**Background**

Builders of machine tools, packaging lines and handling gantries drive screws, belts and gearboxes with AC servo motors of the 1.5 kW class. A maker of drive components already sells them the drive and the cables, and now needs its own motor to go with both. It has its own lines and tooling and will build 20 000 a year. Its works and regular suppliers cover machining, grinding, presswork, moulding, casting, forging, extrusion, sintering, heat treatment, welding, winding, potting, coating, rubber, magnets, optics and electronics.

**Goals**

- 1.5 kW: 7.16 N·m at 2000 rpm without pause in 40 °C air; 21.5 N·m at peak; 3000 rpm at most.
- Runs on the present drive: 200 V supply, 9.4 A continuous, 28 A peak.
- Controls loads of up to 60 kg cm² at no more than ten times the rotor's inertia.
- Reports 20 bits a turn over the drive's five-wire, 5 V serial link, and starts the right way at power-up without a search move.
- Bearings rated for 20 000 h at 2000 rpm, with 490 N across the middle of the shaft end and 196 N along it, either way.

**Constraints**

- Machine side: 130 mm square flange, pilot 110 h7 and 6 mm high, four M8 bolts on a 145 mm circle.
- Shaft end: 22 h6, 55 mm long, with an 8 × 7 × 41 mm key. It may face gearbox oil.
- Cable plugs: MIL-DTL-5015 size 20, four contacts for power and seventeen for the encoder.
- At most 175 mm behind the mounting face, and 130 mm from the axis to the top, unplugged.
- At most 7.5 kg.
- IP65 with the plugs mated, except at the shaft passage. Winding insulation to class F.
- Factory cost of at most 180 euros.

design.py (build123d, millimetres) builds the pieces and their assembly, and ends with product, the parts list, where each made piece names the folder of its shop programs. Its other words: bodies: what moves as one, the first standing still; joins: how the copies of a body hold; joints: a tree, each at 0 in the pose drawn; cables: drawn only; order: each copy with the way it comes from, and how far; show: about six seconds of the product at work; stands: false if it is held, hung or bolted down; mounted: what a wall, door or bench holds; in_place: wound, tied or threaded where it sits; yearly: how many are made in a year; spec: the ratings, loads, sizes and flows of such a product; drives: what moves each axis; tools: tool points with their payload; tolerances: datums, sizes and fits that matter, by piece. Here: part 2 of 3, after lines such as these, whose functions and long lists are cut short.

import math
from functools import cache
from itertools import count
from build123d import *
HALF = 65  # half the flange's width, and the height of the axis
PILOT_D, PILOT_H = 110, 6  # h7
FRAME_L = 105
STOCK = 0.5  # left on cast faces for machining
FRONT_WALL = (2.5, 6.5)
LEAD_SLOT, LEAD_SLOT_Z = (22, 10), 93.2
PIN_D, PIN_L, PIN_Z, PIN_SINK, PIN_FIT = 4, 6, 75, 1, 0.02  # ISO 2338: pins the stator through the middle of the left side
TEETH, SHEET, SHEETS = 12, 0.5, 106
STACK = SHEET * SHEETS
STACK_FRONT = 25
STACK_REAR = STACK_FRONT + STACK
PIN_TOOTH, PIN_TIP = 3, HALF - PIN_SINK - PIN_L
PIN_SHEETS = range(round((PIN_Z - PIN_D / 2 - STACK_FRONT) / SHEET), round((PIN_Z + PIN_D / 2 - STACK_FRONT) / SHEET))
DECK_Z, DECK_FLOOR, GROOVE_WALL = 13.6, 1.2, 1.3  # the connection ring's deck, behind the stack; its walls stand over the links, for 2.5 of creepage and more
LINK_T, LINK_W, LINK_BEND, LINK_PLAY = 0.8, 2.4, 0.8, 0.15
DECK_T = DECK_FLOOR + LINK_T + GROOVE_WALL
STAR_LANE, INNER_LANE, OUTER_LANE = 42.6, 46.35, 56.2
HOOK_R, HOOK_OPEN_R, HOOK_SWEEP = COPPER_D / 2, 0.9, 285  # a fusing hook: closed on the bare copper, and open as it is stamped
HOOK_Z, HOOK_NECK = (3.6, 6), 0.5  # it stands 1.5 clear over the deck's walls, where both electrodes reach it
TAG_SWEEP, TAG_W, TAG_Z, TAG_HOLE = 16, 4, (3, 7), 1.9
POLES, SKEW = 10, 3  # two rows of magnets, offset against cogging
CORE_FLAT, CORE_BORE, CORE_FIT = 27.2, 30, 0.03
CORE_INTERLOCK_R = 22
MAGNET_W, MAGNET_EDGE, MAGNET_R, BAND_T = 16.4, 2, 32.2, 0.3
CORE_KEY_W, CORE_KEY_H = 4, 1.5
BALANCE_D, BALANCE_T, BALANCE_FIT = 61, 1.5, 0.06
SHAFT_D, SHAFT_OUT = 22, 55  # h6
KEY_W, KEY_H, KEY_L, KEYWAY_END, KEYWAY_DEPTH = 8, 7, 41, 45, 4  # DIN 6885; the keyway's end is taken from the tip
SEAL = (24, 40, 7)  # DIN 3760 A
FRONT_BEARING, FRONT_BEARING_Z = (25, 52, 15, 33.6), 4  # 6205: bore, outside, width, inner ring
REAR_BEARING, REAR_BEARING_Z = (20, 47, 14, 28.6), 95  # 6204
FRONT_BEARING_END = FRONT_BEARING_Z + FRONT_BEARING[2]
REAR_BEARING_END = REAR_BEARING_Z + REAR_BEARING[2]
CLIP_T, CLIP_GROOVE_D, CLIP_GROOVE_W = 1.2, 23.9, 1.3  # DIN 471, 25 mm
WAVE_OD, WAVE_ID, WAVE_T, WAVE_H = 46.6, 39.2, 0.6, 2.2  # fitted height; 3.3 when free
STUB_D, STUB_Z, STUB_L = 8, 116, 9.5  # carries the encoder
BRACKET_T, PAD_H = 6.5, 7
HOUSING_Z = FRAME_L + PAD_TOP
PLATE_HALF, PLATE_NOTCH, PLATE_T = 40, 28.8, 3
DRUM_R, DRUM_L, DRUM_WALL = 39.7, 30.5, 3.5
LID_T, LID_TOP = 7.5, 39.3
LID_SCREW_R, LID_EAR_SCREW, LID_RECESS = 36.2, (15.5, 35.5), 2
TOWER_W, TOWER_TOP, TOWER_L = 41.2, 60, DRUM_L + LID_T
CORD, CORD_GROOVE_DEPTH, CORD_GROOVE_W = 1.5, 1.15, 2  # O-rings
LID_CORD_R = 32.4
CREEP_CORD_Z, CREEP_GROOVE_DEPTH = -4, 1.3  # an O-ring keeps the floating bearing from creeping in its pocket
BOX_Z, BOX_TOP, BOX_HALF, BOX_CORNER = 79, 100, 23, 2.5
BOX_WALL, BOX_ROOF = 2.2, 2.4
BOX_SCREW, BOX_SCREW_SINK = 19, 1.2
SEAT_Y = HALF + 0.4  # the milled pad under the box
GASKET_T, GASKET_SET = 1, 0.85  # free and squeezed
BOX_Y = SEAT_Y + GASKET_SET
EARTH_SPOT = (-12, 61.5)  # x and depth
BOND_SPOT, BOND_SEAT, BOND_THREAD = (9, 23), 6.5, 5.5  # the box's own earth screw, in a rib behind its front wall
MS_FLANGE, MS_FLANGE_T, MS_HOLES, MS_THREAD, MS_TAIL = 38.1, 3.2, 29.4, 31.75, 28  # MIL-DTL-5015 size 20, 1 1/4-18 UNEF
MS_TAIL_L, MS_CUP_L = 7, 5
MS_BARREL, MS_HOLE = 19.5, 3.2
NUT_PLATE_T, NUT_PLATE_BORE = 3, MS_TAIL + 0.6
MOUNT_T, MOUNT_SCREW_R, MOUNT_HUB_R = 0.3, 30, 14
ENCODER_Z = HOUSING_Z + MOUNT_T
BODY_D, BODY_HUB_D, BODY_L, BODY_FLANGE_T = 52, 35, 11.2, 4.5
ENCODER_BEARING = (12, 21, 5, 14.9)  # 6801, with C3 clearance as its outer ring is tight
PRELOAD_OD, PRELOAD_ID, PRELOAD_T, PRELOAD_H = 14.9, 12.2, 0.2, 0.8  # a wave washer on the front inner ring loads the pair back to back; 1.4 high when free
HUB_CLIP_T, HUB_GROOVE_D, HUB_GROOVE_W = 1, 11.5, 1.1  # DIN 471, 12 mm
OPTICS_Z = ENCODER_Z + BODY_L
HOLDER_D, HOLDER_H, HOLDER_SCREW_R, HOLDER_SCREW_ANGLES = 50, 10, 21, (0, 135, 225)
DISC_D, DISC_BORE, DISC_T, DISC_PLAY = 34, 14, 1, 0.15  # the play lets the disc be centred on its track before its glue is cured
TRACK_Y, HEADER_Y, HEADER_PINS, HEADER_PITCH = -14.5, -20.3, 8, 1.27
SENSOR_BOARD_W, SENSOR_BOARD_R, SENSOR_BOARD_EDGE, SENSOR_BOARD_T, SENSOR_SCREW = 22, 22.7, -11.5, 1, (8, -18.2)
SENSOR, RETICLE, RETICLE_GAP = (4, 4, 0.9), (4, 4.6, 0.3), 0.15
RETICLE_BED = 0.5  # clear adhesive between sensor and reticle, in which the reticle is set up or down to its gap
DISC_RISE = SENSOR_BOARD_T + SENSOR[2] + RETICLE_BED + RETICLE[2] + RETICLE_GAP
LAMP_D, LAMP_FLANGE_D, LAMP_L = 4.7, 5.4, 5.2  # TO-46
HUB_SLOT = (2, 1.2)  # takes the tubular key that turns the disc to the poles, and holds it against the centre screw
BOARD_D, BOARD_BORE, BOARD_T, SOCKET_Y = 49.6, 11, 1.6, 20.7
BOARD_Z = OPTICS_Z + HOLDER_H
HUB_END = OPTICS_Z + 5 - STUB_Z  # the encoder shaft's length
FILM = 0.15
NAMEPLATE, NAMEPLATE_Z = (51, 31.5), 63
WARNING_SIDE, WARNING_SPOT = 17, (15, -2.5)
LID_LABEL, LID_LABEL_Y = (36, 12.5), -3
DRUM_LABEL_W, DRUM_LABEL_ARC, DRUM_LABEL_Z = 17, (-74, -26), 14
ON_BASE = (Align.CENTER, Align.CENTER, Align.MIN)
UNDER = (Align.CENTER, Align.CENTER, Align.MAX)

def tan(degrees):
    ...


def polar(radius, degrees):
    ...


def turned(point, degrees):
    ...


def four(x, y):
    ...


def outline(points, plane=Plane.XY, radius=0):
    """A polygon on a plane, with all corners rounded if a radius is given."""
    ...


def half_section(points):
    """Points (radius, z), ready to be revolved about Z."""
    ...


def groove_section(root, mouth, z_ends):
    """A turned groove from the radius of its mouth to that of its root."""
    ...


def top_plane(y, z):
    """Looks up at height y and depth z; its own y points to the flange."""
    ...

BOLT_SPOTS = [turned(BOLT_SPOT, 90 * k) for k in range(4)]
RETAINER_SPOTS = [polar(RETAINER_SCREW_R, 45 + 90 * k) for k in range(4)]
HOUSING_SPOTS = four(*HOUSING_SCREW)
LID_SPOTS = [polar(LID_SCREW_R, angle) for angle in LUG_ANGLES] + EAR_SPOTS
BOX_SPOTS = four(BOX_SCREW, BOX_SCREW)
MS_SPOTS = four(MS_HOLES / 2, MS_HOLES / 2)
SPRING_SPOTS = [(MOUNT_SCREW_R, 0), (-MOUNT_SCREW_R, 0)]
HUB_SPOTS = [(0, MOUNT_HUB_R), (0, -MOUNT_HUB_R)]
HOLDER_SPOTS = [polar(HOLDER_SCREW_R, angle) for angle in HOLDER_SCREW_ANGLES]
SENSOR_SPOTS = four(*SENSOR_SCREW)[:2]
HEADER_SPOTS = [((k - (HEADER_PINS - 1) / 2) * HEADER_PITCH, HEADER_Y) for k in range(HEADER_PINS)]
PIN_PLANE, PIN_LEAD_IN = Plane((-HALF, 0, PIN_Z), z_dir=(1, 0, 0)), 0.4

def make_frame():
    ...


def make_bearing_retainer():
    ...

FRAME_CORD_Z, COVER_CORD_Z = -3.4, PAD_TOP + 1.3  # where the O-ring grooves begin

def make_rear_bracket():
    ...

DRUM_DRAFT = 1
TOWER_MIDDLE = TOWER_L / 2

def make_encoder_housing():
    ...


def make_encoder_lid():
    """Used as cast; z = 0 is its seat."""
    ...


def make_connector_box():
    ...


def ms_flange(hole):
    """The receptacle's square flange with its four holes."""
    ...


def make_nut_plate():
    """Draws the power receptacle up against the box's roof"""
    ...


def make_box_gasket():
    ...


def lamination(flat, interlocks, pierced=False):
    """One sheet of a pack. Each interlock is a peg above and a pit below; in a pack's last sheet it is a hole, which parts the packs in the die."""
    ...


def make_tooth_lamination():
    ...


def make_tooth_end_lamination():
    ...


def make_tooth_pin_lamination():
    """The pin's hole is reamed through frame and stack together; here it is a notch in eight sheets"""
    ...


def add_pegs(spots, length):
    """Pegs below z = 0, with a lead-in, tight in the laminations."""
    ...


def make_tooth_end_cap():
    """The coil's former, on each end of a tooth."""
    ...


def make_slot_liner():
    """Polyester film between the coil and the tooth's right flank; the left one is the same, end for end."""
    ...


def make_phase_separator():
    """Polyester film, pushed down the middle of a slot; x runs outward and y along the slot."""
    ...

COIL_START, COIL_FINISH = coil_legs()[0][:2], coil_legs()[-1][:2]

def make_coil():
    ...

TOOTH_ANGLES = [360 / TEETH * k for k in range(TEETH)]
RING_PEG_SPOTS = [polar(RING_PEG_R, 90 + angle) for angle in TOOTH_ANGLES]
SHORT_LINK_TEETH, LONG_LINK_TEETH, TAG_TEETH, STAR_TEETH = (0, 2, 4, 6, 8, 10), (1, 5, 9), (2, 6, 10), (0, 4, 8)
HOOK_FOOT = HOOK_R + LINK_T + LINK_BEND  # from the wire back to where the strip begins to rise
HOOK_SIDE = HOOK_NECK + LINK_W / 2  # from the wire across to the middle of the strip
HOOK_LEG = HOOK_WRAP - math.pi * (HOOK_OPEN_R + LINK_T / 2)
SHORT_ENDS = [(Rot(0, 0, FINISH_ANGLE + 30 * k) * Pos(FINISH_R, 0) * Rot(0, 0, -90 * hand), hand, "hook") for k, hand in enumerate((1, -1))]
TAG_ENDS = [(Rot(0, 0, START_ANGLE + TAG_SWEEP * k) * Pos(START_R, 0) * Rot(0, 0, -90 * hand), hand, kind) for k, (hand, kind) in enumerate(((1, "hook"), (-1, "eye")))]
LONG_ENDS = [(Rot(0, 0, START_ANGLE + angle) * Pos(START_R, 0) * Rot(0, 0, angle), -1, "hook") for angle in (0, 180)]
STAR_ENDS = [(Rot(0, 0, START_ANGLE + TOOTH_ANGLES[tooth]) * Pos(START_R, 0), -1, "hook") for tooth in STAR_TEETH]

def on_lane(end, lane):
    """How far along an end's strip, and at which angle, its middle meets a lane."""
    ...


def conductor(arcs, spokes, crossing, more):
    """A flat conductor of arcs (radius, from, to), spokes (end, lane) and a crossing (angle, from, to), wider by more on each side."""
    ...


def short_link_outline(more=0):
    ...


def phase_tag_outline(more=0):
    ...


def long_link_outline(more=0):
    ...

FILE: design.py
def star_link_outline(more=0):
    begin, end = (on_lane(STAR_ENDS[k], STAR_LANE)[1] for k in (0, -1))
    return conductor([(STAR_LANE, begin, end)], [(end, STAR_LANE) for end in STAR_ENDS], [], more)


@cache
def link_end(hand, kind):
    """The strip's end, bent up beside a wire on the z axis: a "hook" closed on the wire, the "open" hook as it is stamped, or an "eye" for a lead."""
    face, back, edge = -HOOK_R, -HOOK_R - LINK_T, -HOOK_NECK - LINK_W
    low, high = TAG_Z if kind == "eye" else HOOK_Z
    with BuildPart() as end:
        with BuildSketch(Plane.XZ.offset(HOOK_NECK)):
            with BuildLine():
                TangentArc((-HOOK_FOOT, 0), (face, LINK_T + LINK_BEND), tangent=(1, 0))
                Polyline((face, LINK_T + LINK_BEND), (face, high), (back, high), (back, LINK_T + LINK_BEND))
                TangentArc((back, LINK_T + LINK_BEND), (-HOOK_FOOT, LINK_T), tangent=(0, -1))
                Line((-HOOK_FOOT, LINK_T), (-HOOK_FOOT, 0))
            make_face()
        extrude(amount=LINK_W)
        with Locations((back, edge, low)):
            Box(LINK_T, TAG_W if kind == "eye" else -edge, high - low, align=(Align.MIN,) * 3)
        if kind == "eye":
            with Locations(Plane.YZ.offset(face) * Pos(edge + TAG_W / 2, (low + high) / 2)):
                Hole(TAG_HOLE / 2, LINK_T)
        else:
            radius, sweep = (HOOK_R, HOOK_SWEEP) if kind == "hook" else (HOOK_OPEN_R, 180)
            revolve(outline([(face, low), (back, low), (back, high), (face, high)], Plane.XZ), Axis((face + radius, 0, 0), (0, 0, -1)), sweep)
            if kind == "open":
                with Locations((face + 2 * radius, 0, low)):
                    Box(LINK_T, HOOK_LEG, high - low, align=(Align.MIN, Align.MAX, Align.MIN))
        if hand < 0:
            mirror(about=Plane.XZ, mode=Mode.REPLACE)
    return end.part


def link(flat, ends, hook):
    with BuildPart() as part:
        extrude(flat, LINK_T, dir=(0, 0, 1))
        add([place * link_end(hand, hook if kind == "hook" else kind) for place, hand, kind in ends])
    return part.part


def make_short_link(hook="hook"):
    return link(short_link_outline(), SHORT_ENDS, hook)


def make_long_link(hook="hook"):
    return link(long_link_outline(), LONG_ENDS, hook)


def make_star_link(hook="hook"):
    return link(star_link_outline(), STAR_ENDS, hook)


def make_phase_tag(hook="hook"):
    """Its hook takes the coil's end, and its eye the lead."""
    return link(phase_tag_outline(), TAG_ENDS, hook)


LINKS = [(short_link_outline, SHORT_ENDS, SHORT_LINK_TEETH), (long_link_outline, LONG_ENDS, LONG_LINK_TEETH), (star_link_outline, STAR_ENDS, (0,)), (phase_tag_outline, TAG_ENDS, TAG_TEETH)]
RING_RADII, RING_T = (54.9, 57.5), 2.4


def make_retaining_ring():
    """Pegs the twelve teeth together at the front."""
    inner, outer = RING_RADII
    with BuildPart() as ring:
        revolve(half_section([(inner, 0), (outer, 0), (outer - 0.1, RING_T), (inner + 0.1, RING_T)]), Axis.Z)
        add(add_pegs(RING_PEG_SPOTS, 4))
    return ring.part


DECK_RADII = (35, 58.7)
WIRE_SPOTS = [turned(spot, angle) for spot in (COIL_START, COIL_FINISH) for angle in TOOTH_ANGLES]


def make_connection_ring():
    """Pegs the teeth together at the rear, and carries each link in a walled groove of its own."""
    (inner, outer), (hole, rim), top = RING_RADII, DECK_RADII, DECK_Z + DECK_T
    with BuildPart() as ring:
        revolve(half_section([(inner + 0.2, 0), (outer - 0.2, 0), (outer, DECK_Z), (rim, DECK_Z), (rim - 0.1, top), (hole + 0.1, top), (hole, DECK_Z), (inner, DECK_Z)]), Axis.Z)
        add(add_pegs(RING_PEG_SPOTS, 4))
        with BuildSketch(Plane.XY.offset(top)):
            rise = HOOK_FOOT - HOOK_R + LINK_PLAY
            for flat, ends, teeth in LINKS:
                turns = [Rot(0, 0, TOOTH_ANGLES[tooth]) for tooth in teeth]
                add([turn * flat(LINK_PLAY) for turn in turns])
                with Locations(*[turn * place * Pos(rise / 2 - HOOK_FOOT, -hand * HOOK_SIDE) for turn in turns for place, hand, _ in ends]):
                    Rectangle(rise, LINK_W + 2 * LINK_PLAY)
            with Locations(*WIRE_SPOTS):
                Circle(1)
        extrude(amount=DECK_FLOOR - DECK_T, mode=Mode.SUBTRACT)
        with Locations(*[(x, y, DECK_Z) for x, y in WIRE_SPOTS]):
            Cone(1.3, 0.85, DECK_FLOOR, align=ON_BASE, mode=Mode.SUBTRACT)  # funnels for the coils' ends
    return ring.part


# ---------------------------------------------------------------- rotor

CORE_FRONT, CORE_REAR = STACK_FRONT - BALANCE_T, STACK_REAR + BALANCE_T
SEAL_LAND_Z, JOURNAL_Z, SHAFT_END = -PILOT_H - 2, -PILOT_H + SEAL[2], STUB_Z + STUB_L
STUB_THREAD, CENTRE_D = 11, 5.3  # 60 degree centres in both ends
COLLAR_D, RELIEF_W = 33, CLIP_GROOVE_W
# Ground seats: diameter, from, to
TIP_SEAT = (SHAFT_D, -SHAFT_OUT, SEAL_LAND_Z - 1.5)
SEAL_SEAT = (SEAL[0], SEAL_LAND_Z + 1, JOURNAL_Z - 0.5)
FRONT_SEAT = (FRONT_BEARING[0] + 0.01, JOURNAL_Z + 0.5, FRONT_BEARING_END)
CORE_SEAT = (CORE_BORE + CORE_FIT, CORE_FRONT, CORE_REAR + 0.5)
REAR_SEAT = (REAR_BEARING[0] + 0.01, REAR_BEARING_Z, REAR_BEARING_END)
STUB_SEAT = (STUB_D - 0.01, STUB_Z, SHAFT_END)
# The circlip's groove and the reliefs at the ground shoulders: root radius, (from, to)
FRONT_GROOVES = [(CLIP_GROOVE_D / 2, (FRONT_BEARING_Z - CLIP_GROOVE_W, FRONT_BEARING_Z)), (FRONT_BEARING[0] / 2 - 0.2, (FRONT_BEARING_END - RELIEF_W, FRONT_BEARING_END))]
REAR_GROOVES = [(seat[0] / 2 - 0.2, (seat[1], seat[1] + RELIEF_W)) for seat in (STUB_SEAT, REAR_SEAT)] + [(CORE_BORE / 2 - 0.2, (CORE_FRONT, CORE_FRONT + 0.8))]


def shaft_profile(stock=0):
    """(radius, z) from the tip to the encoder's stub; stock is left on the faces that are ground."""
    def seat(sizes, lead_in=0, lead_out=0):
        radius, begin, end = sizes[0] / 2, *sizes[1:]
        ramp = [(radius - lead_in, begin)] if lead_in else []
        return ramp + [(radius + stock, begin + lead_in + (stock if lead_in else 0)), (radius + stock, end - lead_out - (stock if lead_out else 0))]

    collar, neck, nose = COLLAR_D / 2, 26 / 2, 14 / 2
    return [*seat(TIP_SEAT, lead_in=1), *seat(SEAL_SEAT), *seat(FRONT_SEAT), (collar - 0.5, FRONT_BEARING_END), (collar, FRONT_BEARING_END + 0.5), (collar, CORE_FRONT),
            *seat(CORE_SEAT), (CORE_BORE / 2 - 0.5, CORE_REAR + 2), (neck, CORE_REAR + 2), (neck, REAR_BEARING_Z - 0.5), (neck - 0.5, REAR_BEARING_Z),
            *seat(REAR_SEAT), (REAR_BEARING[0] / 2 - 0.4, REAR_BEARING_END + 1), (nose, REAR_BEARING_END + 1), (nose, STUB_Z - 0.3), (nose - 0.3, STUB_Z),
            *seat(STUB_SEAT, lead_out=0.5), (STUB_D / 2 - 0.5, SHAFT_END)]


KEYWAY_FLOOR, KEY_Z, KEY_FIT = SHAFT_D / 2 - KEYWAY_DEPTH, KEYWAY_END - SHAFT_OUT - KEY_L / 2, 0.02  # P9
CORE_KEYWAY_W, CORE_KEYWAY_FLOOR, CORE_KEYWAY = CORE_KEY_W + 0.2, CORE_BORE / 2 - CORE_KEY_H - 0.3, (CORE_FRONT - 0.4, CORE_REAR + 5)


def make_shaft():
    with BuildPart() as shaft:
        centre, deep = CENTRE_D / 2, CENTRE_D / 2 / tan(30)
        revolve(half_section([(0, deep - SHAFT_OUT), (centre, -SHAFT_OUT), *shaft_profile(), (centre, SHAFT_END), (0, SHAFT_END - deep)]), Axis.Z)
        for root, z_ends in FRONT_GROOVES + REAR_GROOVES:
            revolve(groove_section(root, root + 1.5, z_ends), Axis.Z, mode=Mode.SUBTRACT)
        with BuildSketch(top_plane(KEYWAY_FLOOR, KEY_Z)):
            SlotOverall(KEY_L - KEY_FIT, KEY_W - KEY_FIT, rotation=90)
        extrude(amount=KEY_H, mode=Mode.SUBTRACT)
        with BuildSketch(top_plane(CORE_KEYWAY_FLOOR, sum(CORE_KEYWAY) / 2)):  # clocks the laminations
            SlotCenterToCenter(CORE_KEYWAY[1] - CORE_KEYWAY[0], CORE_KEYWAY_W, rotation=90)
        extrude(amount=4, mode=Mode.SUBTRACT)
        with Locations((0, 0, SHAFT_END)):  # M4
            Cylinder(4 / 2, STUB_THREAD, align=UNDER, mode=Mode.SUBTRACT)
            Cylinder(3.3 / 2, STUB_THREAD + 1.5, align=UNDER, mode=Mode.SUBTRACT)
    return shaft.part


def keyed_bore(fit):
    with BuildSketch() as bore:
        Circle((CORE_SEAT[0] - fit) / 2)
        with Locations((0, CORE_BORE / 2)):
            RectangleRounded(CORE_KEY_W, 2 * CORE_KEY_H, 0.4, mode=Mode.SUBTRACT)
    return bore.sketch


POLE_ANGLES = [360 / POLES * k for k in range(POLES)]


def core_outline():
    """Ten flats with a ridge between each two. They stand half the skew off the key, so that a row turned over stands the whole skew off the other."""
    edge = MAGNET_W / 2 + 0.1
    pole = [(CORE_FLAT + 0.7, -edge), (CORE_FLAT, -edge), (CORE_FLAT, edge), (CORE_FLAT + 0.7, edge)]
    return outline([turned(point, 90 + SKEW / 2 + angle) for angle in POLE_ANGLES for point in pole])


CORE_INTERLOCKS = [polar(CORE_INTERLOCK_R, 90 + SKEW / 2 + angle) for angle in POLE_ANGLES[1::2]]


def core_flat():
    with BuildSketch() as flat:
        add(core_outline())
        add(keyed_bore(CORE_FIT), mode=Mode.SUBTRACT)
    return flat.sketch


def make_rotor_lamination():
    return lamination(core_flat(), CORE_INTERLOCKS)


def make_rotor_end_lamination():
    return lamination(core_flat(), CORE_INTERLOCKS, pierced=True)


def make_balance_ring():
    with BuildPart() as ring:
        with BuildSketch():
            Circle(BALANCE_D / 2)
            add(keyed_bore(BALANCE_FIT), mode=Mode.SUBTRACT)
        extrude(amount=BALANCE_T)
    return ring.part


MAGNET_CROWN = [(MAGNET_W / 2, CORE_FLAT + MAGNET_EDGE), (0, MAGNET_R), (-MAGNET_W / 2, CORE_FLAT + MAGNET_EDGE)]


def make_rotor_magnet():
    """A bread loaf: thin edges give a nearly sinusoidal field."""
    with BuildPart() as magnet:
        with BuildSketch():
            with BuildLine():
                ThreePointArc(*MAGNET_CROWN)
                Polyline(MAGNET_CROWN[-1], (-MAGNET_W / 2, CORE_FLAT), (MAGNET_W / 2, CORE_FLAT), MAGNET_CROWN[0])
            make_face()
        extrude(amount=STACK / 2)
    return magnet.part


def make_magnet_band():
    """Aramid roving, wound wet over one row of magnets."""
    crowns = [[turned(point, angle) for point in MAGNET_CROWN] for angle in POLE_ANGLES]
    with BuildPart() as band:
        with BuildSketch():
            Circle(MAGNET_R + BAND_T)
            with BuildLine():
                for crown, following in zip(crowns, crowns[1:] + crowns[:1]):
                    ThreePointArc(*crown)
                    Line(crown[-1], following[0])
            make_face(mode=Mode.SUBTRACT)
        extrude(amount=STACK / 2)
    return band.part


# ---------------------------------------------------------------- encoder

MOUNT_RING, MOUNT_PAD, MOUNT_LINK_W = (18.5, 25), 6, 1


def make_encoder_mount():
    """A flat cross coupling: two links along x and two along y, with a stiff ring between them. It stops the encoder from turning, and lets it follow the shaft's run-out and end play."""
    inner, outer = MOUNT_RING
    link_x, lobe_y = MOUNT_SCREW_R - MOUNT_PAD / 2 + MOUNT_LINK_W / 2, 13.5
    reach = link_x + MOUNT_LINK_W / 2
    with BuildPart() as mount:
        with BuildSketch() as flat:
            Circle(outer)
            add([outline([(side * x, y) for x, y in ((18, lobe_y), (reach, lobe_y), (reach, lobe_y + 3), (8, outer - 2))]) for side in (1, -1)])
            Circle(inner, mode=Mode.SUBTRACT)
            with Locations(*SPRING_SPOTS, *HUB_SPOTS):
                Rectangle(MOUNT_PAD, MOUNT_PAD)
            with Locations(*HUB_SPOTS):
                Rectangle(MOUNT_HUB_R, MOUNT_LINK_W, align=(Align.MIN, Align.CENTER))
            with Locations((link_x, 0), (-link_x, 0)):
                Rectangle(MOUNT_LINK_W, lobe_y + 1, align=(Align.CENTER, Align.MIN))
            fillet(flat.vertices(), 0.4)
            with Locations(*SPRING_SPOTS, *HUB_SPOTS):
                Circle(3.4 / 2, mode=Mode.SUBTRACT)
        extrude(amount=MOUNT_T)
    return mount.part


SEAT_R, SEAT_W, BODY_LIP = (ENCODER_BEARING[1] - 0.02) / 2, ENCODER_BEARING[2], 1  # a light press fit, which fades as the aluminium warms; retaining compound then holds the rings
BODY_FRONT_SEAT = [(SEAT_R + 0.3, 0), (SEAT_R, 0.3), (SEAT_R, SEAT_W), (SEAT_R - 1, SEAT_W)]
BODY_REAR_SEAT = [(SEAT_R + 0.3, BODY_L), (SEAT_R, BODY_L - 0.3), (SEAT_R, BODY_L - SEAT_W), (SEAT_R - 1, BODY_L - SEAT_W)]
BODY_OUTSIDE = [(BODY_HUB_D / 2 - 0.3, 0), (BODY_HUB_D / 2, 0.3), (BODY_HUB_D / 2, BODY_L - BODY_FLANGE_T), (BODY_D / 2, BODY_L - BODY_FLANGE_T), (BODY_D / 2, BODY_L + BODY_LIP)]
BODY_RECESS = [(HOLDER_D / 2, BODY_L + BODY_LIP), (HOLDER_D / 2, BODY_L)]
HEADER_RELIEF = (HEADER_PINS * HEADER_PITCH + 2.4, 3.5, 1.2)
HUB_THREAD = 6.6


def make_encoder_body():
    with BuildPart() as body:
        revolve(half_section([*BODY_FRONT_SEAT[::-1], *BODY_OUTSIDE, *BODY_RECESS, *BODY_REAR_SEAT]), Axis.Z)
        with Locations(*HUB_SPOTS):  # M3
            Cylinder(3 / 2, HUB_THREAD, align=ON_BASE, mode=Mode.SUBTRACT)
            Cylinder(2.5 / 2, HUB_THREAD + 1, align=ON_BASE, mode=Mode.SUBTRACT)
        for spots, size in ((HOLDER_SPOTS, 3), (SENSOR_SPOTS, 2)):  # tapped through
            with Locations(*[(x, y, BODY_L) for x, y in spots]):
                Cylinder(size / 2, BODY_FLANGE_T, align=UNDER, mode=Mode.SUBTRACT)
        with BuildSketch(Plane.XY.offset(BODY_L)):  # clears the header's soldered ends
            with Locations((0, HEADER_Y)):
                SlotOverall(*HEADER_RELIEF[:2])
        extrude(amount=-HEADER_RELIEF[2], mode=Mode.SUBTRACT)
    return body.part


HUB_SHOULDER = OPTICS_Z - STUB_Z
HUB_R, HUB_SEAT_R = (ENCODER_BEARING[0] - 0.02) / 2, DISC_BORE / 2 - DISC_PLAY  # the journal slides into its bearings, and is bonded there under the preload
HUB_CLIP_Z = ENCODER_Z - PRELOAD_H - HUB_CLIP_T
HUB_GROOVE = (HUB_CLIP_Z - STUB_Z, HUB_CLIP_Z - STUB_Z + HUB_GROOVE_W)
HUB_OUTSIDE = [(HUB_R - 0.3, 0), (HUB_R, 0.3), (HUB_R, HUB_SHOULDER), (7.2, HUB_SHOULDER), (7.2, HUB_SHOULDER + 0.8), (10, HUB_SHOULDER + 0.8), (10, HUB_SHOULDER + DISC_RISE),
               (HUB_SEAT_R, HUB_SHOULDER + DISC_RISE), (HUB_SEAT_R, HUB_END - 0.4), (HUB_SEAT_R - 0.4, HUB_END)]
HUB_BORE = [(STUB_D / 2 + 0.5, 0), (STUB_D / 2 + 0.005, 0.5), (STUB_D / 2 + 0.005, STUB_L + 0.8), (4.5 / 2, STUB_L + 0.8)]


def make_encoder_shaft():
    with BuildPart() as hub:
        revolve(half_section([*HUB_BORE[::-1], *HUB_OUTSIDE, (4.5 / 2, HUB_END)]), Axis.Z)
        revolve(groove_section(HUB_GROOVE_D / 2, HUB_R + 1, HUB_GROOVE), Axis.Z, mode=Mode.SUBTRACT)
        with Locations((0, 0, HUB_END)):
            Box(DISC_BORE, *HUB_SLOT, align=UNDER, mode=Mode.SUBTRACT)
    return hub.part


LED_Z, LAMP_FLANGE_T = HOLDER_H - 0.3, 0.3  # the lamp's flange, under the board
BOARD_SOCKET = (HEADER_PINS * HEADER_PITCH + 0.4, 2.2, 4.3)
SOCKET_WINDOW = (BOARD_SOCKET[0] + 0.8, BOARD_SOCKET[1] + 0.8)


def make_holder_ring():
    """Keeps dust off the disc, holds the lamp over its track and carries the main board."""
    rim, top = HOLDER_D / 2 - 0.05, Plane.XY.offset(HOLDER_H)
    with BuildPart() as ring:
        revolve(half_section([(rim, 0), (rim + 0.15, HOLDER_H), (rim - 1.95, HOLDER_H), (rim - 1.8, 0)]), Axis.Z)
        with BuildSketch(top):
            with Locations(*HOLDER_SPOTS):
                Circle(3.25)
        extrude(amount=-HOLDER_H, taper=1)
        with BuildSketch(top):
            with Locations((0, -17.2)):
                RectangleRounded(15.6, 12.6, 1.5)
        extrude(amount=-2, taper=2)
        with BuildSketch(top):
            with Locations((0, TRACK_Y)):
                Circle(LAMP_D / 2 + 1.5)
        extrude(amount=-5, taper=1.5)
        with Locations(*HOLDER_SPOTS):
            Cone(3.5 / 2, 3.3 / 2, HOLDER_H, align=ON_BASE, mode=Mode.SUBTRACT)
        with Locations((0, TRACK_Y, HOLDER_H)):
            Cone(LAMP_D / 2 + 0.02, LAMP_D / 2 + 0.08, 5, align=UNDER, mode=Mode.SUBTRACT)
            Cone(LAMP_FLANGE_D / 2 + 0.1, LAMP_FLANGE_D / 2 + 0.13, HOLDER_H - LED_Z + LAMP_FLANGE_T, align=UNDER, mode=Mode.SUBTRACT)
        with BuildSketch(top):
            with Locations((0, HEADER_Y)):
                RectangleRounded(*SOCKET_WINDOW, 0.5)
        extrude(amount=-2, taper=2, mode=Mode.SUBTRACT)
    return ring.part


def sensor_board_outline():
    with BuildSketch() as sketch:
        Circle(SENSOR_BOARD_R)
        with Locations((0, SENSOR_BOARD_EDGE)):
            Rectangle(SENSOR_BOARD_W, 20, align=(Align.CENTER, Align.MAX), mode=Mode.INTERSECT)
    return sketch.sketch


HEADER_DRILL, SOCKET_DRILL, LED_DRILL, LED_SPOTS = 0.65, 0.7, 0.7, [(-1.27, TRACK_Y), (1.27, TRACK_Y)]


def make_sensor_board():
    with BuildPart() as board:
        with BuildSketch():
            add(sensor_board_outline())
            for spots, diameter in ((SENSOR_SPOTS, 2.2), (HEADER_SPOTS, HEADER_DRILL)):
                with Locations(*spots):
                    Circle(diameter / 2, mode=Mode.SUBTRACT)
        extrude(amount=SENSOR_BOARD_T)
    return board.part


def make_encoder_board():
    with BuildPart() as board:
        with BuildSketch():
            Circle(BOARD_D / 2)
            for spots, diameter in (([(0, 0)], BOARD_BORE), (HOLDER_SPOTS, 3.2), (HEADER_SPOTS, SOCKET_DRILL), (LED_SPOTS, LED_DRILL)):
                with Locations(*spots):
                    Circle(diameter / 2, mode=Mode.SUBTRACT)
        extrude(amount=BOARD_T)
    return board.part


# ---------------------------------------------------------------- labels, left blank, and packing tape

def film(flat):
    with BuildPart() as label:
        extrude(flat, FILM)
    return label.part


def label_outline(width, height):
    return outline(four(width / 2, height / 2), radius=1)


def warning_outline():
    return outline([polar(WARNING_SIDE / math.sqrt(3), 90 + 120 * k) for k in range(3)], radius=1.3)


def make_nameplate():
    return film(label_outline(*NAMEPLATE))


def make_warning_label():
    return film(warning_outline())


def make_lid_label():
    return film(label_outline(*LID_LABEL))


DRUM_LABEL_R = DRUM_R - (DRUM_LABEL_Z + STOCK) * tan(DRUM_DRAFT) + 0.02
DRUM_LABEL_SWEEP = DRUM_LABEL_ARC[1] - DRUM_LABEL_ARC[0]


def make_drum_label():
    """Curved about an axis along z through (-DRUM_LABEL_R, 0)."""
    with BuildPart() as label:
        with BuildSketch(Plane.XY.offset(-DRUM_LABEL_W / 2)):
            with Locations((-DRUM_LABEL_R, 0)):
                Circle(DRUM_LABEL_R + FILM)
                Circle(DRUM_LABEL_R, mode=Mode.SUBTRACT)
                Polygon((0, 0), polar(60, -DRUM_LABEL_SWEEP / 2), polar(60, DRUM_LABEL_SWEEP / 2), align=None, mode=Mode.INTERSECT)
        extrude(amount=DRUM_LABEL_W)
    return label.part


def tape_cover(top, skirt, hem):
    """Tape pressed over a receptacle's mouth at z = 0. top: (z, radius) of its folded crown; skirt: (z, radius, height of the folds, squareness) downward; hem: (angle, width, z) where it ends short."""
    def drape(less, rows):
        square = [1 / max(map(abs, polar(1, 15 * k))) - 1 for k in range(24)]
        return [outline([polar(radius * (1 + squareness * square[k]) + fold * (k % 3 == 1) - less, 15 * k + 2 * fold * (k % 2)) for k in range(24)], Plane.XY.offset(z))
                for z, radius, fold, squareness in rows]
    with BuildPart() as tape:
        loft(drape(0, [(*top, 0, 0), *skirt]), ruled=True)
        loft(drape(0.3, [(0, MS_THREAD / 2 - 0.25, 0, 0), *skirt]), ruled=True, mode=Mode.SUBTRACT)
        for angle, width, z in hem:
            low = skirt[-1][0] - 0.5
            notch = outline([(-width / 2, low), (width / 2, low), (width / 8, z), (-width / 8, z)], Plane.YZ.offset(5))
            add(Rot(0, 0, angle) * extrude(notch, 25, mode=Mode.PRIVATE), mode=Mode.SUBTRACT)
    return tape.part


def make_power_tape():
    return tape_cover((2, 14), [(-1, 16.6, 0.2, 0), (-11.5, 17.2, 1.8, 0), (-14.6, 18.2, 1.8, 0), (-15.8, 21, 1.2, 0)], [(0, 44, -12.5), (-58, 10, -11), (170, 30, -11.5)])


def make_encoder_tape():
    return tape_cover((0.2, 15.4), [(-1, 16.5, 0.1, 0), (-12, 16.5, 1.2, 0), (-15, 17, 1, 0), (-16.8, 17.8, 0, 0.8), (-19.3, 19.3, 0, 0.9)], [(-22, 46, -14), (172, 26, -15)])


# ---------------------------------------------------------------- bought parts

def cap_screw(size, length):
    """ISO 4762"""
    head, key = {3: (5.5, 2.5), 4: (7, 3), 5: (8.5, 4)}[size]
    r, edge = size / 2, size / 10
    with BuildPart() as screw:
        revolve(half_section([(0, -length), (r - edge, -length), (r, edge - length), (r, 0), (head / 2, 0), (head / 2, size - edge), (head / 2 - edge, size), (0, size)]), Axis.Z)
        with BuildSketch(Plane.XY.offset(size)):
            RegularPolygon(key / 2, 6, major_radius=False)
        extrude(amount=-0.55 * size, mode=Mode.SUBTRACT)
    return screw.part


def pan_screw(size, length):
    """ISO 7045"""
    head, height = {2: (4, 1.6), 3: (5.6, 2.4), 4: (8, 3.1)}[size]
    r, edge = size / 2, size / 10
    with BuildPart() as screw:
        revolve(half_section([(0, -length), (r - edge, -length), (r, edge - length), (r, 0), (head / 2, 0), (head / 2, height), (0, height)]), Axis.Z)
        fillet(screw.edges().group_by(Axis.Z)[-1], 0.55 * height)
        with BuildSketch(Plane.XY.offset(height)):
            Rectangle(0.55 * head, 0.14 * head)
            Rectangle(0.14 * head, 0.55 * head)
        extrude(amount=-0.6 * height, mode=Mode.SUBTRACT)
    return screw.part


def countersunk_screw(length):
    """ISO 10642 M3"""
    with BuildPart() as screw:
        revolve(half_section([(0, -length), (1.2, -length), (1.5, 0.3 - length), (1.5, -1.86), (3.36, 0), (0, 0)]), Axis.Z)
        with BuildSketch():
            RegularPolygon(1, 6, major_radius=False)
        extrude(amount=-1.3, mode=Mode.SUBTRACT)
    return screw.part


def make_stator_pin():
    """ISO 2338"""
    with BuildPart() as pin:
        Cylinder(PIN_D / 2, PIN_L, align=ON_BASE)
        chamfer(pin.edges().filter_by(GeomType.CIRCLE), 0.3)
    return pin.part


def tube(bore, outside, length, inner_edge=0, outer_edge=0):
    with BuildPart() as ring:
        with BuildSketch():
            Circle(outside / 2)
            Circle(bore / 2, mode=Mode.SUBTRACT)
        extrude(amount=length)
        for edge, side in ((inner_edge, 0), (outer_edge, -1)):
            if edge:
                chamfer(ring.edges().filter_by(GeomType.CIRCLE).group_by(SortBy.RADIUS)[side], edge)
    return ring.part


def bearing_rings(bore, outside, width, inner_ring):
    """The inner ring with its raceway, and the outer ring with balls, cage and seals as one"""
    edge, ball = 0.6 if bore >= 20 else 0.3, 0.22 * (outside - bore)
    track = inner_ring / 2 + 0.4 * ball
    with BuildPart() as inner:
        add(tube(bore, inner_ring, width, inner_edge=edge))
        with Locations((0, 0, width / 2)):
            Torus(track, ball / 2 + 0.01, mode=Mode.SUBTRACT)
    with BuildPart() as outer:
        add(tube(inner_ring + 0.4, outside, width, outer_edge=edge))
        with Locations((0, 0, width / 2)):
            Torus(track, ball / 2)
    return inner.part, outer.part


def o_ring(bore):
    with BuildPart() as ring:
        Torus((bore + CORD) / 2, CORD / 2)
    return ring.part


def make_oil_seal():
    """Fitted with its lip and spring outward, toward the gearbox's oil."""
    r, room, width = SEAL[0] / 2, (SEAL[1] - SEAL[0]) / 2, SEAL[2]
    case = [(0.93, 0), (1, 0.1), (1, 0.9), (0.93, 1), (0.76, 1), (0.72, 0.95), (0.72, 0.28)]
    lip = [(0.3, 0.28), (0.25, 0.42), (0.3, 0.56), (0.3, 0.76), (0.36, 0.8), (0.36, 0.88), (0.3, 0.95), (0.23, 0.95), (0, 0.72), (0.205, 0.28), (0.22, 0)]
    with BuildPart() as seal:
        with BuildSketch(Plane.XZ):
            Polygon(*[(r + a * room, b * width) for a, b in case], *[(r + a * width, b * width) for a, b in lip], align=None)
            with Locations((r + 0.34 * width, 0.66 * width)):
                Circle(0.07 * width)  # garter spring
        revolve(axis=Axis.Z)
    return seal.part


def wave_washer(bore, outside, thickness, height, press):
    """Three waves; its upper crests stand by press into what they bear on."""
    wave = (height + press - thickness) / 2
    rims = [Edge.make_spline([(*polar(diameter / 2, angle), wave + wave * math.cos(math.radians(3 * angle))) for angle in range(0, 360, 10)], periodic=True) for diameter in (bore, outside)]
    with BuildPart() as washer:
        extrude(Face.make_surface_from_curves(*rims), amount=thickness, dir=(0, 0, 1))
    return washer.part


def circlip(groove, thickness, lug, back, gap, wide, hole):
    """DIN 471"""
    inner, across = groove / 2, (gap + wide) / 2
    with BuildPart() as clip:
        with BuildSketch() as flat:
            with Locations((0, 0.2 * back)):
                Circle(inner + 0.8 * back)
            with Locations((-across, -0.6 * inner), (across, -0.6 * inner)):
                Rectangle(wide, inner + lug, align=(Align.CENTER, Align.MAX))
            Circle(inner + lug, mode=Mode.INTERSECT)
            Circle(inner, mode=Mode.SUBTRACT)
            Rectangle(gap, inner + 2 * lug, align=(Align.CENTER, Align.MAX), mode=Mode.SUBTRACT)
            fillet(flat.vertices(), 0.15 * back)
            down = math.sqrt((inner + lug - hole) ** 2 - across**2)
            with Locations((-across, -down), (across, -down)):
                Circle(hole / 2, mode=Mode.SUBTRACT)
        extrude(amount=thickness)
    return clip.part


def make_key():
    with BuildPart() as key:
        with BuildSketch():
            SlotOverall(KEY_L, KEY_W, rotation=90)
        extrude(amount=KEY_H)
        chamfer(key.edges().group_by(Axis.Z)[0] + key.edges().group_by(Axis.Z)[-1], 0.3)
    return key.part


# Ring terminals: hole, palm's width and thickness, from the hole to the tube's end, tube's diameter and length.
# The frame's is a tube lug; its screw stays 1.5 clear of the stator, and 0.7 with a stamped lug of 0.8.
EARTH_LUG, BOND_LUG = (4.3, 8, 1.6, 14, 4.2, 7), (3.2, 5.5, 0.8, 10, 3.4, 5)
EARTH_WASHER, EARTH_SPRING, BOND_SPRING = (4.3, 9, 0.8), (4.1, 7.6, 0.9), (3.1, 6.2, 0.8)  # ISO 7089; DIN 127 B, pressed flat


def ring_terminal(hole, palm, thickness, length, barrel, barrel_length):
    with BuildPart() as lug:
        with BuildSketch():
            Circle(palm / 2)
            Rectangle(length - barrel_length + 1, barrel, align=(Align.MIN, Align.CENTER))
            Circle(hole / 2, mode=Mode.SUBTRACT)
        extrude(amount=thickness)
        with BuildSketch(Plane.YZ.offset(length - barrel_length)):
            with Locations((0, barrel / 2)):
                Circle(barrel / 2 - 0.02)
                Circle(0.31 * barrel, mode=Mode.SUBTRACT)
        extrude(amount=barrel_length)
    return lug.part

def make_lead_grommet():
    """z = 0 is the pad."""
    (length, width), panel, lip, wall = LEAD_SLOT, 4, 1, 1.2
    with BuildPart() as grommet:
        with BuildSketch():
            SlotOverall(length, width)
        extrude(amount=-panel)
        with BuildSketch(Plane.XY, Plane.XY.offset(-panel - lip)):
            SlotOverall(length + 2 * lip, width + 2 * lip)
        extrude(amount=lip)
        with BuildSketch():
            SlotOverall(length - 2 * wall, width - 2 * wall)
        extrude(amount=panel + lip, both=True, mode=Mode.SUBTRACT)
        fillet(grommet.edges().group_by(Axis.Z)[0] + grommet.edges().group_by(Axis.Z)[-1], 0.6)
    return grommet.part


INSERT_FACE = 5  # above the flange
# MIL-STD-1651 inserts 20-4 and 20-29: on the mating face of a pin insert the letters run clockwise from the key
POWER_PINS = dict(zip("ADCB", four(4.5, 4.5)))
SIGNAL_PINS = dict(zip("ABCDEFGHJKLMNPRST", [polar(9.4, 90 - 30 * k) for k in range(12)] + [polar(4.7, 90 - 72 * k) for k in range(5)]))


def receptacle_shell(pins, pin_d):
    """Shell and insert; z = 0 is the flange's underside."""
    mouth, top, bore = MS_THREAD / 2, MS_FLANGE_T + MS_BARREL, 13.6
    with BuildPart() as shell:
        extrude(ms_flange(MS_HOLE), MS_FLANGE_T)
        revolve(half_section([(0, -MS_TAIL_L), (MS_TAIL / 2, -MS_TAIL_L), (MS_TAIL / 2, 1), (mouth, 1), (mouth, top - 0.8), (mouth - 0.8, top), (bore + 0.4, top), (bore, top - 0.4),
                              (bore, MS_FLANGE_T + INSERT_FACE), (0, MS_FLANGE_T + INSERT_FACE)]), Axis.Z)
        with Locations((0, bore, MS_FLANGE_T)):  # the key that clocks the plug
            Box(2.2, 2.6, MS_BARREL - 1.5, align=ON_BASE)
        with Locations(*pins.values()):
            Cylinder(pin_d / 2, 40, mode=Mode.SUBTRACT)
    return shell.part


def make_receptacle_gasket():
    """MIL-DTL-5015 flange gasket, size 20."""
    with BuildPart() as gasket:
        with BuildSketch():
            add(ms_flange(MS_HOLE))
            Circle(MS_THREAD / 2 + 0.1, mode=Mode.SUBTRACT)
        extrude(amount=GASKET_T)
    return gasket.part


def contact_pin(pin_d, cup_d):
    """A pin with its solder cup; z = 0 is the flange's underside."""
    with BuildPart() as pin:
        r, tip, end = pin_d / 2, MS_FLANGE_T + INSERT_FACE + 8, -MS_TAIL_L - MS_CUP_L
        revolve(half_section([(0, end + 4), (cup_d / 2 - 0.35, end + 4), (cup_d / 2 - 0.35, end), (cup_d / 2, end), (cup_d / 2, -MS_TAIL_L), (r, -MS_TAIL_L), (r, tip - r), (r / 2, tip), (0, tip)]), Axis.Z)
    return pin.part


def make_code_disc():
    return tube(DISC_BORE, DISC_D, DISC_T, inner_edge=0.2)


def make_lamp():
    """A point-source infrared LED in a can with a collimating lens; its flange stands on z = 0."""
    with BuildPart() as lamp:
        Cylinder(LAMP_FLANGE_D / 2, LAMP_FLANGE_T, align=ON_BASE)
        Cylinder(LAMP_D / 2, LAMP_L - 1.2, align=ON_BASE)
        with BuildSketch(Plane.XZ):
            with BuildLine():
                rim = (LAMP_D / 2 - 0.3, LAMP_L - 1.2)
                TangentArc((0, LAMP_L), rim, tangent=(1, 0))
                Polyline(rim, (0, rim[1]), (0, LAMP_L))
            make_face()
        revolve(axis=Axis.Z)
        with Locations(*[(x, 0) for x, y in LED_SPOTS]):
            Cylinder(0.45 / 2, BOARD_T + 1.2, align=UNDER)
    return lamp.part


def plate(sizes):
    with BuildPart() as block:
        Box(*sizes, align=ON_BASE)
    return block.part


HEADER_PIN, HEADER_TIP = 0.4, HOLDER_H - SENSOR_BOARD_T - 1.2


def make_board_header():
    """z = 0 is the sensor board's top."""
    with BuildPart() as header:
        with Locations((0, HEADER_Y)):
            Box(HEADER_PINS * HEADER_PITCH, 2.1, 2.5, align=ON_BASE)
        with Locations(*[(x, y, HEADER_TIP) for x, y in HEADER_SPOTS]):
            Box(HEADER_PIN, HEADER_PIN, HEADER_TIP + SENSOR_BOARD_T + 0.6, align=UNDER)
    return header.part


def make_board_socket():
    """Takes the header, so that the main board lifts off; z = 0 is that board's underside."""
    with BuildPart() as socket:
        with Locations((0, HEADER_Y)):
            Box(*BOARD_SOCKET, align=UNDER)
        with Locations(*HEADER_SPOTS):
            Box(HEADER_PIN, HEADER_PIN, BOARD_T + 0.8, align=ON_BASE)
        with Locations(*[(x, y, -0.6) for x, y in HEADER_SPOTS]):
            Box(HEADER_PIN, HEADER_PIN, BOARD_SOCKET[2], align=UNDER, mode=Mode.SUBTRACT)
    return socket.part


SOCKET, PLUG = (9.5, 4.05, 4.25), (7.5, 5.7, 3)  # JST GH, five ways


def make_harness_socket():
    with BuildPart() as socket:
        Box(*SOCKET, align=ON_BASE)
        with Locations((0, 0.5, 0.5)):
            Box(PLUG[0] + 0.1, SOCKET[1] - 1, PLUG[2] + 0.1, align=ON_BASE, mode=Mode.SUBTRACT)
            Box(2.1, SOCKET[1] - 1, SOCKET[2], align=ON_BASE, mode=Mode.SUBTRACT)  # keyway
    return socket.part


def make_harness_plug():
    with BuildPart() as plug:
        with Locations((0, 1 - SOCKET[1] / 2, 0.5)):
            Box(*PLUG, align=(Align.CENTER, Align.MIN, Align.MIN))
            Box(2, PLUG[1] - 1, PLUG[2] + 0.7, align=(Align.CENTER, Align.MIN, Align.MIN))  # key and latch
    return plug.part


# ---------------------------------------------------------------- places

MOTOR = Location(Plane((0, 0, HALF), x_dir=(0, -1, 0), z_dir=(-1, 0, 0)))  # the motor's axes in the room
OVER = Rot(0, 180, 0)  # turned end for end


def at(z, x=0, y=0):
    return MOTOR * Pos(x, y, z)


def on_top(y, z):
    return MOTOR * Location(top_plane(y, z))


def on_side(z, y):
    return MOTOR * Location(Plane((HALF, y, z), x_dir=(0, 0, -1), z_dir=(1, 0, 0)))


LID_Z = HOUSING_Z + DRUM_L
LINK_Z = STACK_REAR + DECK_Z + DECK_FLOOR
STACK_MIDDLE = STACK_FRONT + STACK / 2
TOOTH_PLACES = [MOTOR * Rot(0, 0, angle) for angle in TOOTH_ANGLES]
ROW_PLACES = [at(STACK_FRONT), at(STACK_REAR) * OVER]
SEPARATOR_TEETH = range(1, TEETH, 2)  # the next tooth belongs to another phase
# Each sheet of the stator, from the front of the first tooth: its piece and its place
STATOR_SHEETS = [("Stator end lamination" if k == SHEETS - 1 else "Stator pin lamination" if tooth == PIN_TOOTH and k in PIN_SHEETS else "Stator lamination",
                  place * Pos(0, 0, STACK_FRONT + k * SHEET)) for tooth, place in enumerate(TOOTH_PLACES) for k in range(SHEETS)]
ROW_SHEETS = SHEETS // 2 - 1  # with interlocks, in each of the rotor's two packs
POWER_FLANGE = BOX_TOP - BOX_ROOF - GASKET_SET - MS_FLANGE_T
POWER_PLACE = on_top(POWER_FLANGE, BOX_Z)
SIGNAL_PLACE = on_top(TOWER_TOP + GASKET_SET, HOUSING_Z + TOWER_MIDDLE)
GASKET_SINK = Pos(0, 0, (GASKET_SET - GASKET_T) / 2)
EARTH_PLACE = on_top(SEAT_Y, EARTH_SPOT[1]) * Pos(EARTH_SPOT[0], 0)
BOND_PLACE = on_top(BOX_Y + BOND_SEAT, BOX_Z) * Pos(*BOND_SPOT) * Rot(0, 0, -90) * Rot(180, 0, 0)
SOCKET_PLACE = at(BOARD_Z + BOARD_T, 0, SOCKET_Y)

if __name__ == "__main__":
    tooth_lamination, rotor_lamination, end_cap, liner, coil = make_tooth_lamination(), make_rotor_lamination(), make_tooth_end_cap(), make_slot_liner(), make_coil()
    tooth_end, tooth_pinned, rotor_end, separator = make_tooth_end_lamination(), make_tooth_pin_lamination(), make_rotor_end_lamination(), make_phase_separator()
    short_link, long_link, tag = make_short_link(), make_long_link(), make_phase_tag()
    north, south, band, balance_ring, ms_gasket = make_rotor_magnet(), make_rotor_magnet(), make_magnet_band(), make_balance_ring(), make_receptacle_gasket()
    front_inner, front_outer = bearing_rings(*FRONT_BEARING)
    rear_inner, rear_outer = bearing_rings(*REAR_BEARING)
    small_inner, small_outer = bearing_rings(*ENCODER_BEARING)
    power_pin, signal_pin = contact_pin(2.4, 3.6), contact_pin(1.6, 2.4)
    washer = tube(5.3, 10, 1)
    m5x20, m4x10, m3x20, m3x6, sunk = cap_screw(5, 20), cap_screw(4, 10), cap_screw(3, 20), pan_screw(3, 6), countersunk_screw(10)
    m3x10, m3x12, m3x16, m3x40, m2x5 = pan_screw(3, 10), pan_screw(3, 12), pan_screw(3, 16), pan_screw(3, 40), pan_screw(2, 5)
    assembly = Compound(children=[
        at(0) * make_frame(),  # Frame-1
        at(FRAME_L) * make_rear_bracket(),  # Rear bracket-1
        at(HOUSING_Z) * make_encoder_housing(),  # Encoder housing-1
        at(LID_Z) * make_encoder_lid(),  # Encoder lid-1
        on_top(BOX_Y, BOX_Z) * make_connector_box(),  # Connector box-1
        *[place * tooth_lamination for piece, place in STATOR_SHEETS if piece == "Stator lamination"],  # Stator lamination
        *[place * tooth_end for piece, place in STATOR_SHEETS if piece == "Stator end lamination"],  # Stator end lamination
        *[place * tooth_pinned for piece, place in STATOR_SHEETS if piece == "Stator pin lamination"],  # Stator pin lamination
        *[place * end * end_cap for place in TOOTH_PLACES for end in (Pos(0, 0, STACK_FRONT) * OVER, Pos(0, 0, STACK_REAR))],  # Tooth end cap
        *[place * Pos(0, 0, STACK_MIDDLE) * side * liner for place in TOOTH_PLACES for side in (Pos(), OVER)],  # Slot liner
        *[place * Pos(0, 0, STACK_MIDDLE) * coil for place in TOOTH_PLACES],  # Stator coil
        *[TOOTH_PLACES[tooth] * Pos(0, 0, STACK_MIDDLE) * Rot(0, 0, 90 + 180 / TEETH) * Rot(90, 0, 0) * separator for tooth in SEPARATOR_TEETH],  # Phase separator
        at(STACK_FRONT) * OVER * make_retaining_ring(),  # Retaining ring-1
        at(STACK_REAR) * make_connection_ring(),  # Connection ring-1
        *[TOOTH_PLACES[tooth] * Pos(0, 0, LINK_Z) * short_link for tooth in SHORT_LINK_TEETH],  # Short link
        *[TOOTH_PLACES[tooth] * Pos(0, 0, LINK_Z) * long_link for tooth in LONG_LINK_TEETH],  # Long link
        at(LINK_Z) * make_star_link(),  # Star link-1
        *[TOOTH_PLACES[tooth] * Pos(0, 0, LINK_Z) * tag for tooth in TAG_TEETH],  # Phase tag
        at(0) * make_shaft(),  # Shaft-1
        on_top(KEYWAY_FLOOR, KEY_Z) * make_key(),  # Key-1
        *[place * Pos(0, 0, k * SHEET) * rotor_lamination for place in ROW_PLACES for k in range(ROW_SHEETS)],  # Rotor lamination
        *[place * Pos(0, 0, ROW_SHEETS * SHEET) * rotor_end for place in ROW_PLACES],  # Rotor end lamination
        *[place * Rot(0, 0, SKEW / 2 + angle) * north for place in ROW_PLACES for angle in POLE_ANGLES[::2]],  # Rotor magnet north
        *[place * Rot(0, 0, SKEW / 2 + angle) * south for place in ROW_PLACES for angle in POLE_ANGLES[1::2]],  # Rotor magnet south
        *[place * Rot(0, 0, SKEW / 2) * band for place in ROW_PLACES],  # Magnet band
        *[at(z) * balance_ring for z in (CORE_FRONT, STACK_REAR)],  # Balance ring
        at(FRONT_BEARING_Z) * front_inner,  # Front bearing inner ring-1
        at(FRONT_BEARING_Z) * front_outer,  # Front bearing outer ring-1
        at(REAR_BEARING_Z) * rear_inner,  # Rear bearing inner ring-1
        at(REAR_BEARING_Z) * rear_outer,  # Rear bearing outer ring-1
        at(FRONT_BEARING_Z - CLIP_T) * circlip(CLIP_GROOVE_D, CLIP_T, 4.4, 3, 4.2, 4, 2),  # Circlip-1
        at(FRONT_BEARING_END) * make_bearing_retainer(),  # Bearing retainer-1
        *[at(FRONT_WALL[0], *spot) * OVER * m3x20 for spot in RETAINER_SPOTS],  # Retainer screw, thread lock
        at(REAR_BEARING_END) * wave_washer(WAVE_ID, WAVE_OD, WAVE_T, WAVE_H, 0.2),  # Wave washer-1
        at(FRAME_L + CREEP_CORD_Z) * o_ring(46.7),  # Bearing O-ring-1
        at(SEAL[2] - PILOT_H) * OVER * make_oil_seal(),  # Oil seal-1
        at(FRAME_L + FRAME_CORD_Z + CORD_GROOVE_W / 2) * o_ring(122.5),  # Frame O-ring-1
        at(FRAME_L + COVER_CORD_Z + CORD_GROOVE_W / 2) * o_ring(70.5),  # Housing O-ring-1
        at(LID_Z + CORD_GROOVE_DEPTH / 2) * o_ring(2 * LID_CORD_R - CORD),  # Lid O-ring-1
        *[at(FRAME_L + BRACKET_T, *spot) * washer for spot in BOLT_SPOTS],  # Bracket washer
        *[at(FRAME_L + BRACKET_T + 1, *spot) * m5x20 for spot in BOLT_SPOTS],  # Bracket screw, thread lock
        *[at(HOUSING_Z + PLATE_T, *spot) * m4x10 for spot in HOUSING_SPOTS],  # Housing screw, thread lock
        *[at(LID_Z + LID_T - LID_RECESS, *spot) * m3x12 for spot in LID_SPOTS],  # Lid screw, thread lock
        on_top(SEAT_Y, BOX_Z) * GASKET_SINK * make_box_gasket(),  # Box gasket-1
        *[on_top(BOX_TOP - BOX_SCREW_SINK, BOX_Z) * Pos(*spot) * m3x40 for spot in BOX_SPOTS],  # Box screw, thread lock
        POWER_PLACE * receptacle_shell(POWER_PINS, 2.4),  # Power receptacle-1
        *[POWER_PLACE * Pos(*spot) * power_pin for spot in POWER_PINS.values()],  # Power pin
        *[on_top(BOX_TOP - 0.04, BOX_Z) * Pos(*spot) * sunk for spot in MS_SPOTS],  # Power receptacle screw, thread lock
        SIGNAL_PLACE * receptacle_shell(SIGNAL_PINS, 1.6),  # Encoder receptacle-1
        *[SIGNAL_PLACE * Pos(*spot) * signal_pin for spot in SIGNAL_PINS.values()],  # Signal pin
        *[SIGNAL_PLACE * Pos(*spot, MS_FLANGE_T) * m3x10 for spot in MS_SPOTS],  # Encoder receptacle screw, thread lock
        *[place * GASKET_SINK * ms_gasket for place in (POWER_PLACE * Pos(0, 0, MS_FLANGE_T), SIGNAL_PLACE * Pos(0, 0, -GASKET_SET))],  # Receptacle gasket
        POWER_PLACE * Pos(0, 0, -NUT_PLATE_T) * make_nut_plate(),  # Nut plate-1
        on_top(SEAT_Y, LEAD_SLOT_Z) * make_lead_grommet(),  # Lead grommet-1
        MOTOR * Location(PIN_PLANE) * Pos(0, 0, PIN_SINK) * make_stator_pin(),  # Stator pin-1
        EARTH_PLACE * ring_terminal(*EARTH_LUG),  # Earth lug-1
        EARTH_PLACE * Pos(0, 0, EARTH_LUG[2]) * tube(*EARTH_WASHER),  # Earth washer-1
        EARTH_PLACE * Pos(0, 0, EARTH_LUG[2] + EARTH_WASHER[2]) * tube(*EARTH_SPRING),  # Earth spring washer-1
        EARTH_PLACE * Pos(0, 0, EARTH_LUG[2] + EARTH_WASHER[2] + EARTH_SPRING[2]) * pan_screw(4, 8),  # Earth screw-1
        BOND_PLACE * ring_terminal(*BOND_LUG),  # Box earth lug-1
        BOND_PLACE * Pos(0, 0, BOND_LUG[2]) * tube(*BOND_SPRING),  # Box earth spring washer-1
        BOND_PLACE * Pos(0, 0, BOND_LUG[2] + BOND_SPRING[2]) * pan_screw(3, 6),  # Box earth screw-1
        at(HOUSING_Z) * make_encoder_mount(),  # Encoder spring mount-1
        *[place * m3x6 for place in [at(ENCODER_Z, *spot) for spot in SPRING_SPOTS] + [at(HOUSING_Z, *spot) * OVER for spot in HUB_SPOTS]],  # Mount screw, thread lock
        at(ENCODER_Z) * make_encoder_body(),  # Encoder body-1
        *[at(z) * small_inner for z in (ENCODER_Z, OPTICS_Z - SEAT_W)],  # Encoder bearing inner ring
        *[at(z) * small_outer for z in (ENCODER_Z, OPTICS_Z - SEAT_W)],  # Encoder bearing outer ring
        at(STUB_Z) * make_encoder_shaft(),  # Encoder shaft-1
        at(ENCODER_Z) * OVER * wave_washer(PRELOAD_ID, PRELOAD_OD, PRELOAD_T, PRELOAD_H, 0.1),  # Encoder wave washer-1
        at(HUB_CLIP_Z) * circlip(HUB_GROOVE_D, HUB_CLIP_T, 3.3, 1.8, 1.6, 3.2, 1.7),  # Encoder circlip-1
        at(STUB_Z + HUB_END) * cap_screw(4, 16),  # Centre screw, thread lock-1
        at(OPTICS_Z + DISC_RISE) * make_code_disc(),  # Code disc-1
        at(OPTICS_Z) * make_sensor_board(),  # Sensor board-1
        *[at(OPTICS_Z + SENSOR_BOARD_T, *spot) * m2x5 for spot in SENSOR_SPOTS],  # Sensor board screw, thread lock
        at(OPTICS_Z + SENSOR_BOARD_T, 0, TRACK_Y) * plate(SENSOR),  # Encoder sensor-1
        at(OPTICS_Z + SENSOR_BOARD_T + SENSOR[2], 0, TRACK_Y) * plate((*SENSOR[:2], RETICLE_BED)),  # Reticle adhesive-1
        at(OPTICS_Z + SENSOR_BOARD_T + SENSOR[2] + RETICLE_BED, 0, TRACK_Y) * plate(RETICLE),  # Reticle-1
        at(OPTICS_Z + SENSOR_BOARD_T) * make_board_header(),  # Board header-1
        at(BOARD_Z) * make_board_socket(),  # Board socket-1
        at(OPTICS_Z) * make_holder_ring(),  # Holder ring-1
        at(OPTICS_Z + LED_Z, 0, TRACK_Y) * OVER * make_lamp(),  # Encoder LED-1
        at(BOARD_Z) * make_encoder_board(),  # Encoder board-1
        *[at(BOARD_Z + BOARD_T, *spot) * m3x16 for spot in HOLDER_SPOTS],  # Encoder board screw, thread lock
        SOCKET_PLACE * make_harness_socket(),  # Harness socket-1
        SOCKET_PLACE * make_harness_plug(),  # Harness plug-1
        on_side(NAMEPLATE_Z, 0) * make_nameplate(),  # Nameplate-1
        on_side(*WARNING_SPOT) * make_warning_label(),  # Warning label-1
        at(LID_Z + LID_T, 0, LID_LABEL_Y) * make_lid_label(),  # Lid label-1
        at(HOUSING_Z + DRUM_LABEL_Z) * Rot(0, 0, sum(DRUM_LABEL_ARC) / 2) * Pos(DRUM_LABEL_R, 0) * Rot(0, -DRUM_DRAFT, 0) * make_drum_label(),  # Drum label-1
        POWER_PLACE * Pos(0, 0, MS_FLANGE_T + MS_BARREL) * make_power_tape(),  # Power receptacle tape-1
        SIGNAL_PLACE * Pos(0, 0, MS_FLANGE_T + MS_BARREL) * make_encoder_tape(),  # Encoder receptacle tape-1
    ])


def copies(piece, number):
    return [f"{piece}-{k + 1}" for k in range(number)]


def made(folder, material, finish, **more):
    return {"folder": folder, "material": material, "finish": finish, **more}


def bought(name, material, finish, grams, **more):
    return {"bought": name, "material": material, "finish": finish, "grams": grams, **more}


def special_screw(name, grams, z0, z1):
    """M3"""
    return bought(name, "steel", SCREW, grams, threads=[{"male": True, "d": 3, "pitch": 0.5, "from": [0, 0, z0], "to": [0, 0, z1]}])


def point(place, *xyz):
    return [round(v, 2) for v in (place * Pos(*xyz)).position]


def way(place, *xyz):
    return [round(v, 3) for v in ((place * Pos(*xyz)).position - place.position).normalized()]


def put(what, side, travel):
    return {"put": what if isinstance(what, list) else [what], "from": side, "travel": travel}


def first(what):
    return {"put": [what]}


def wire(diameter, colour, stations):
    """stations: (x, y, z) and the way there, both in the motor's axes."""
    return {"d": diameter, "finish": f"{colour} plastic", "through": [["stator", point(MOTOR, *spot), way(MOTOR, *heading)] for spot, heading in stations]}


def on_deck(radius, degrees, hand, z):
    """A lead that runs round the connection ring."""
    return (*polar(radius, degrees), z), (*polar(hand, degrees + 90), 0)


FRONT, REAR, UP, NEAR = [1, 0, 0], [-1, 0, 0], [0, 0, 1], [0, -1, 0]
NUMBERS = {piece: count(1) for piece, _ in STATOR_SHEETS}
STATOR_COPIES = [f"{piece}-{next(NUMBERS[piece])}" for piece, _ in STATOR_SHEETS]
STACKS = [STATOR_COPIES[tooth * SHEETS:(tooth + 1) * SHEETS] for tooth in range(TEETH)]
PACKS = [[*copies("Rotor lamination", 2 * ROW_SHEETS)[row * ROW_SHEETS:(row + 1) * ROW_SHEETS], f"Rotor end lamination-{row + 1}"] for row in (0, 1)]
ROTOR_SHEETS = PACKS[0] + PACKS[1]
MAGNETS = [f"Rotor magnet {('north', 'south')[k % 2]}-{k // 2 + 1}" for k in range(2 * POLES)]
LINK_COPIES = [*copies("Short link", 6), *copies("Long link", 3), "Star link-1", *copies("Phase tag", 3)]
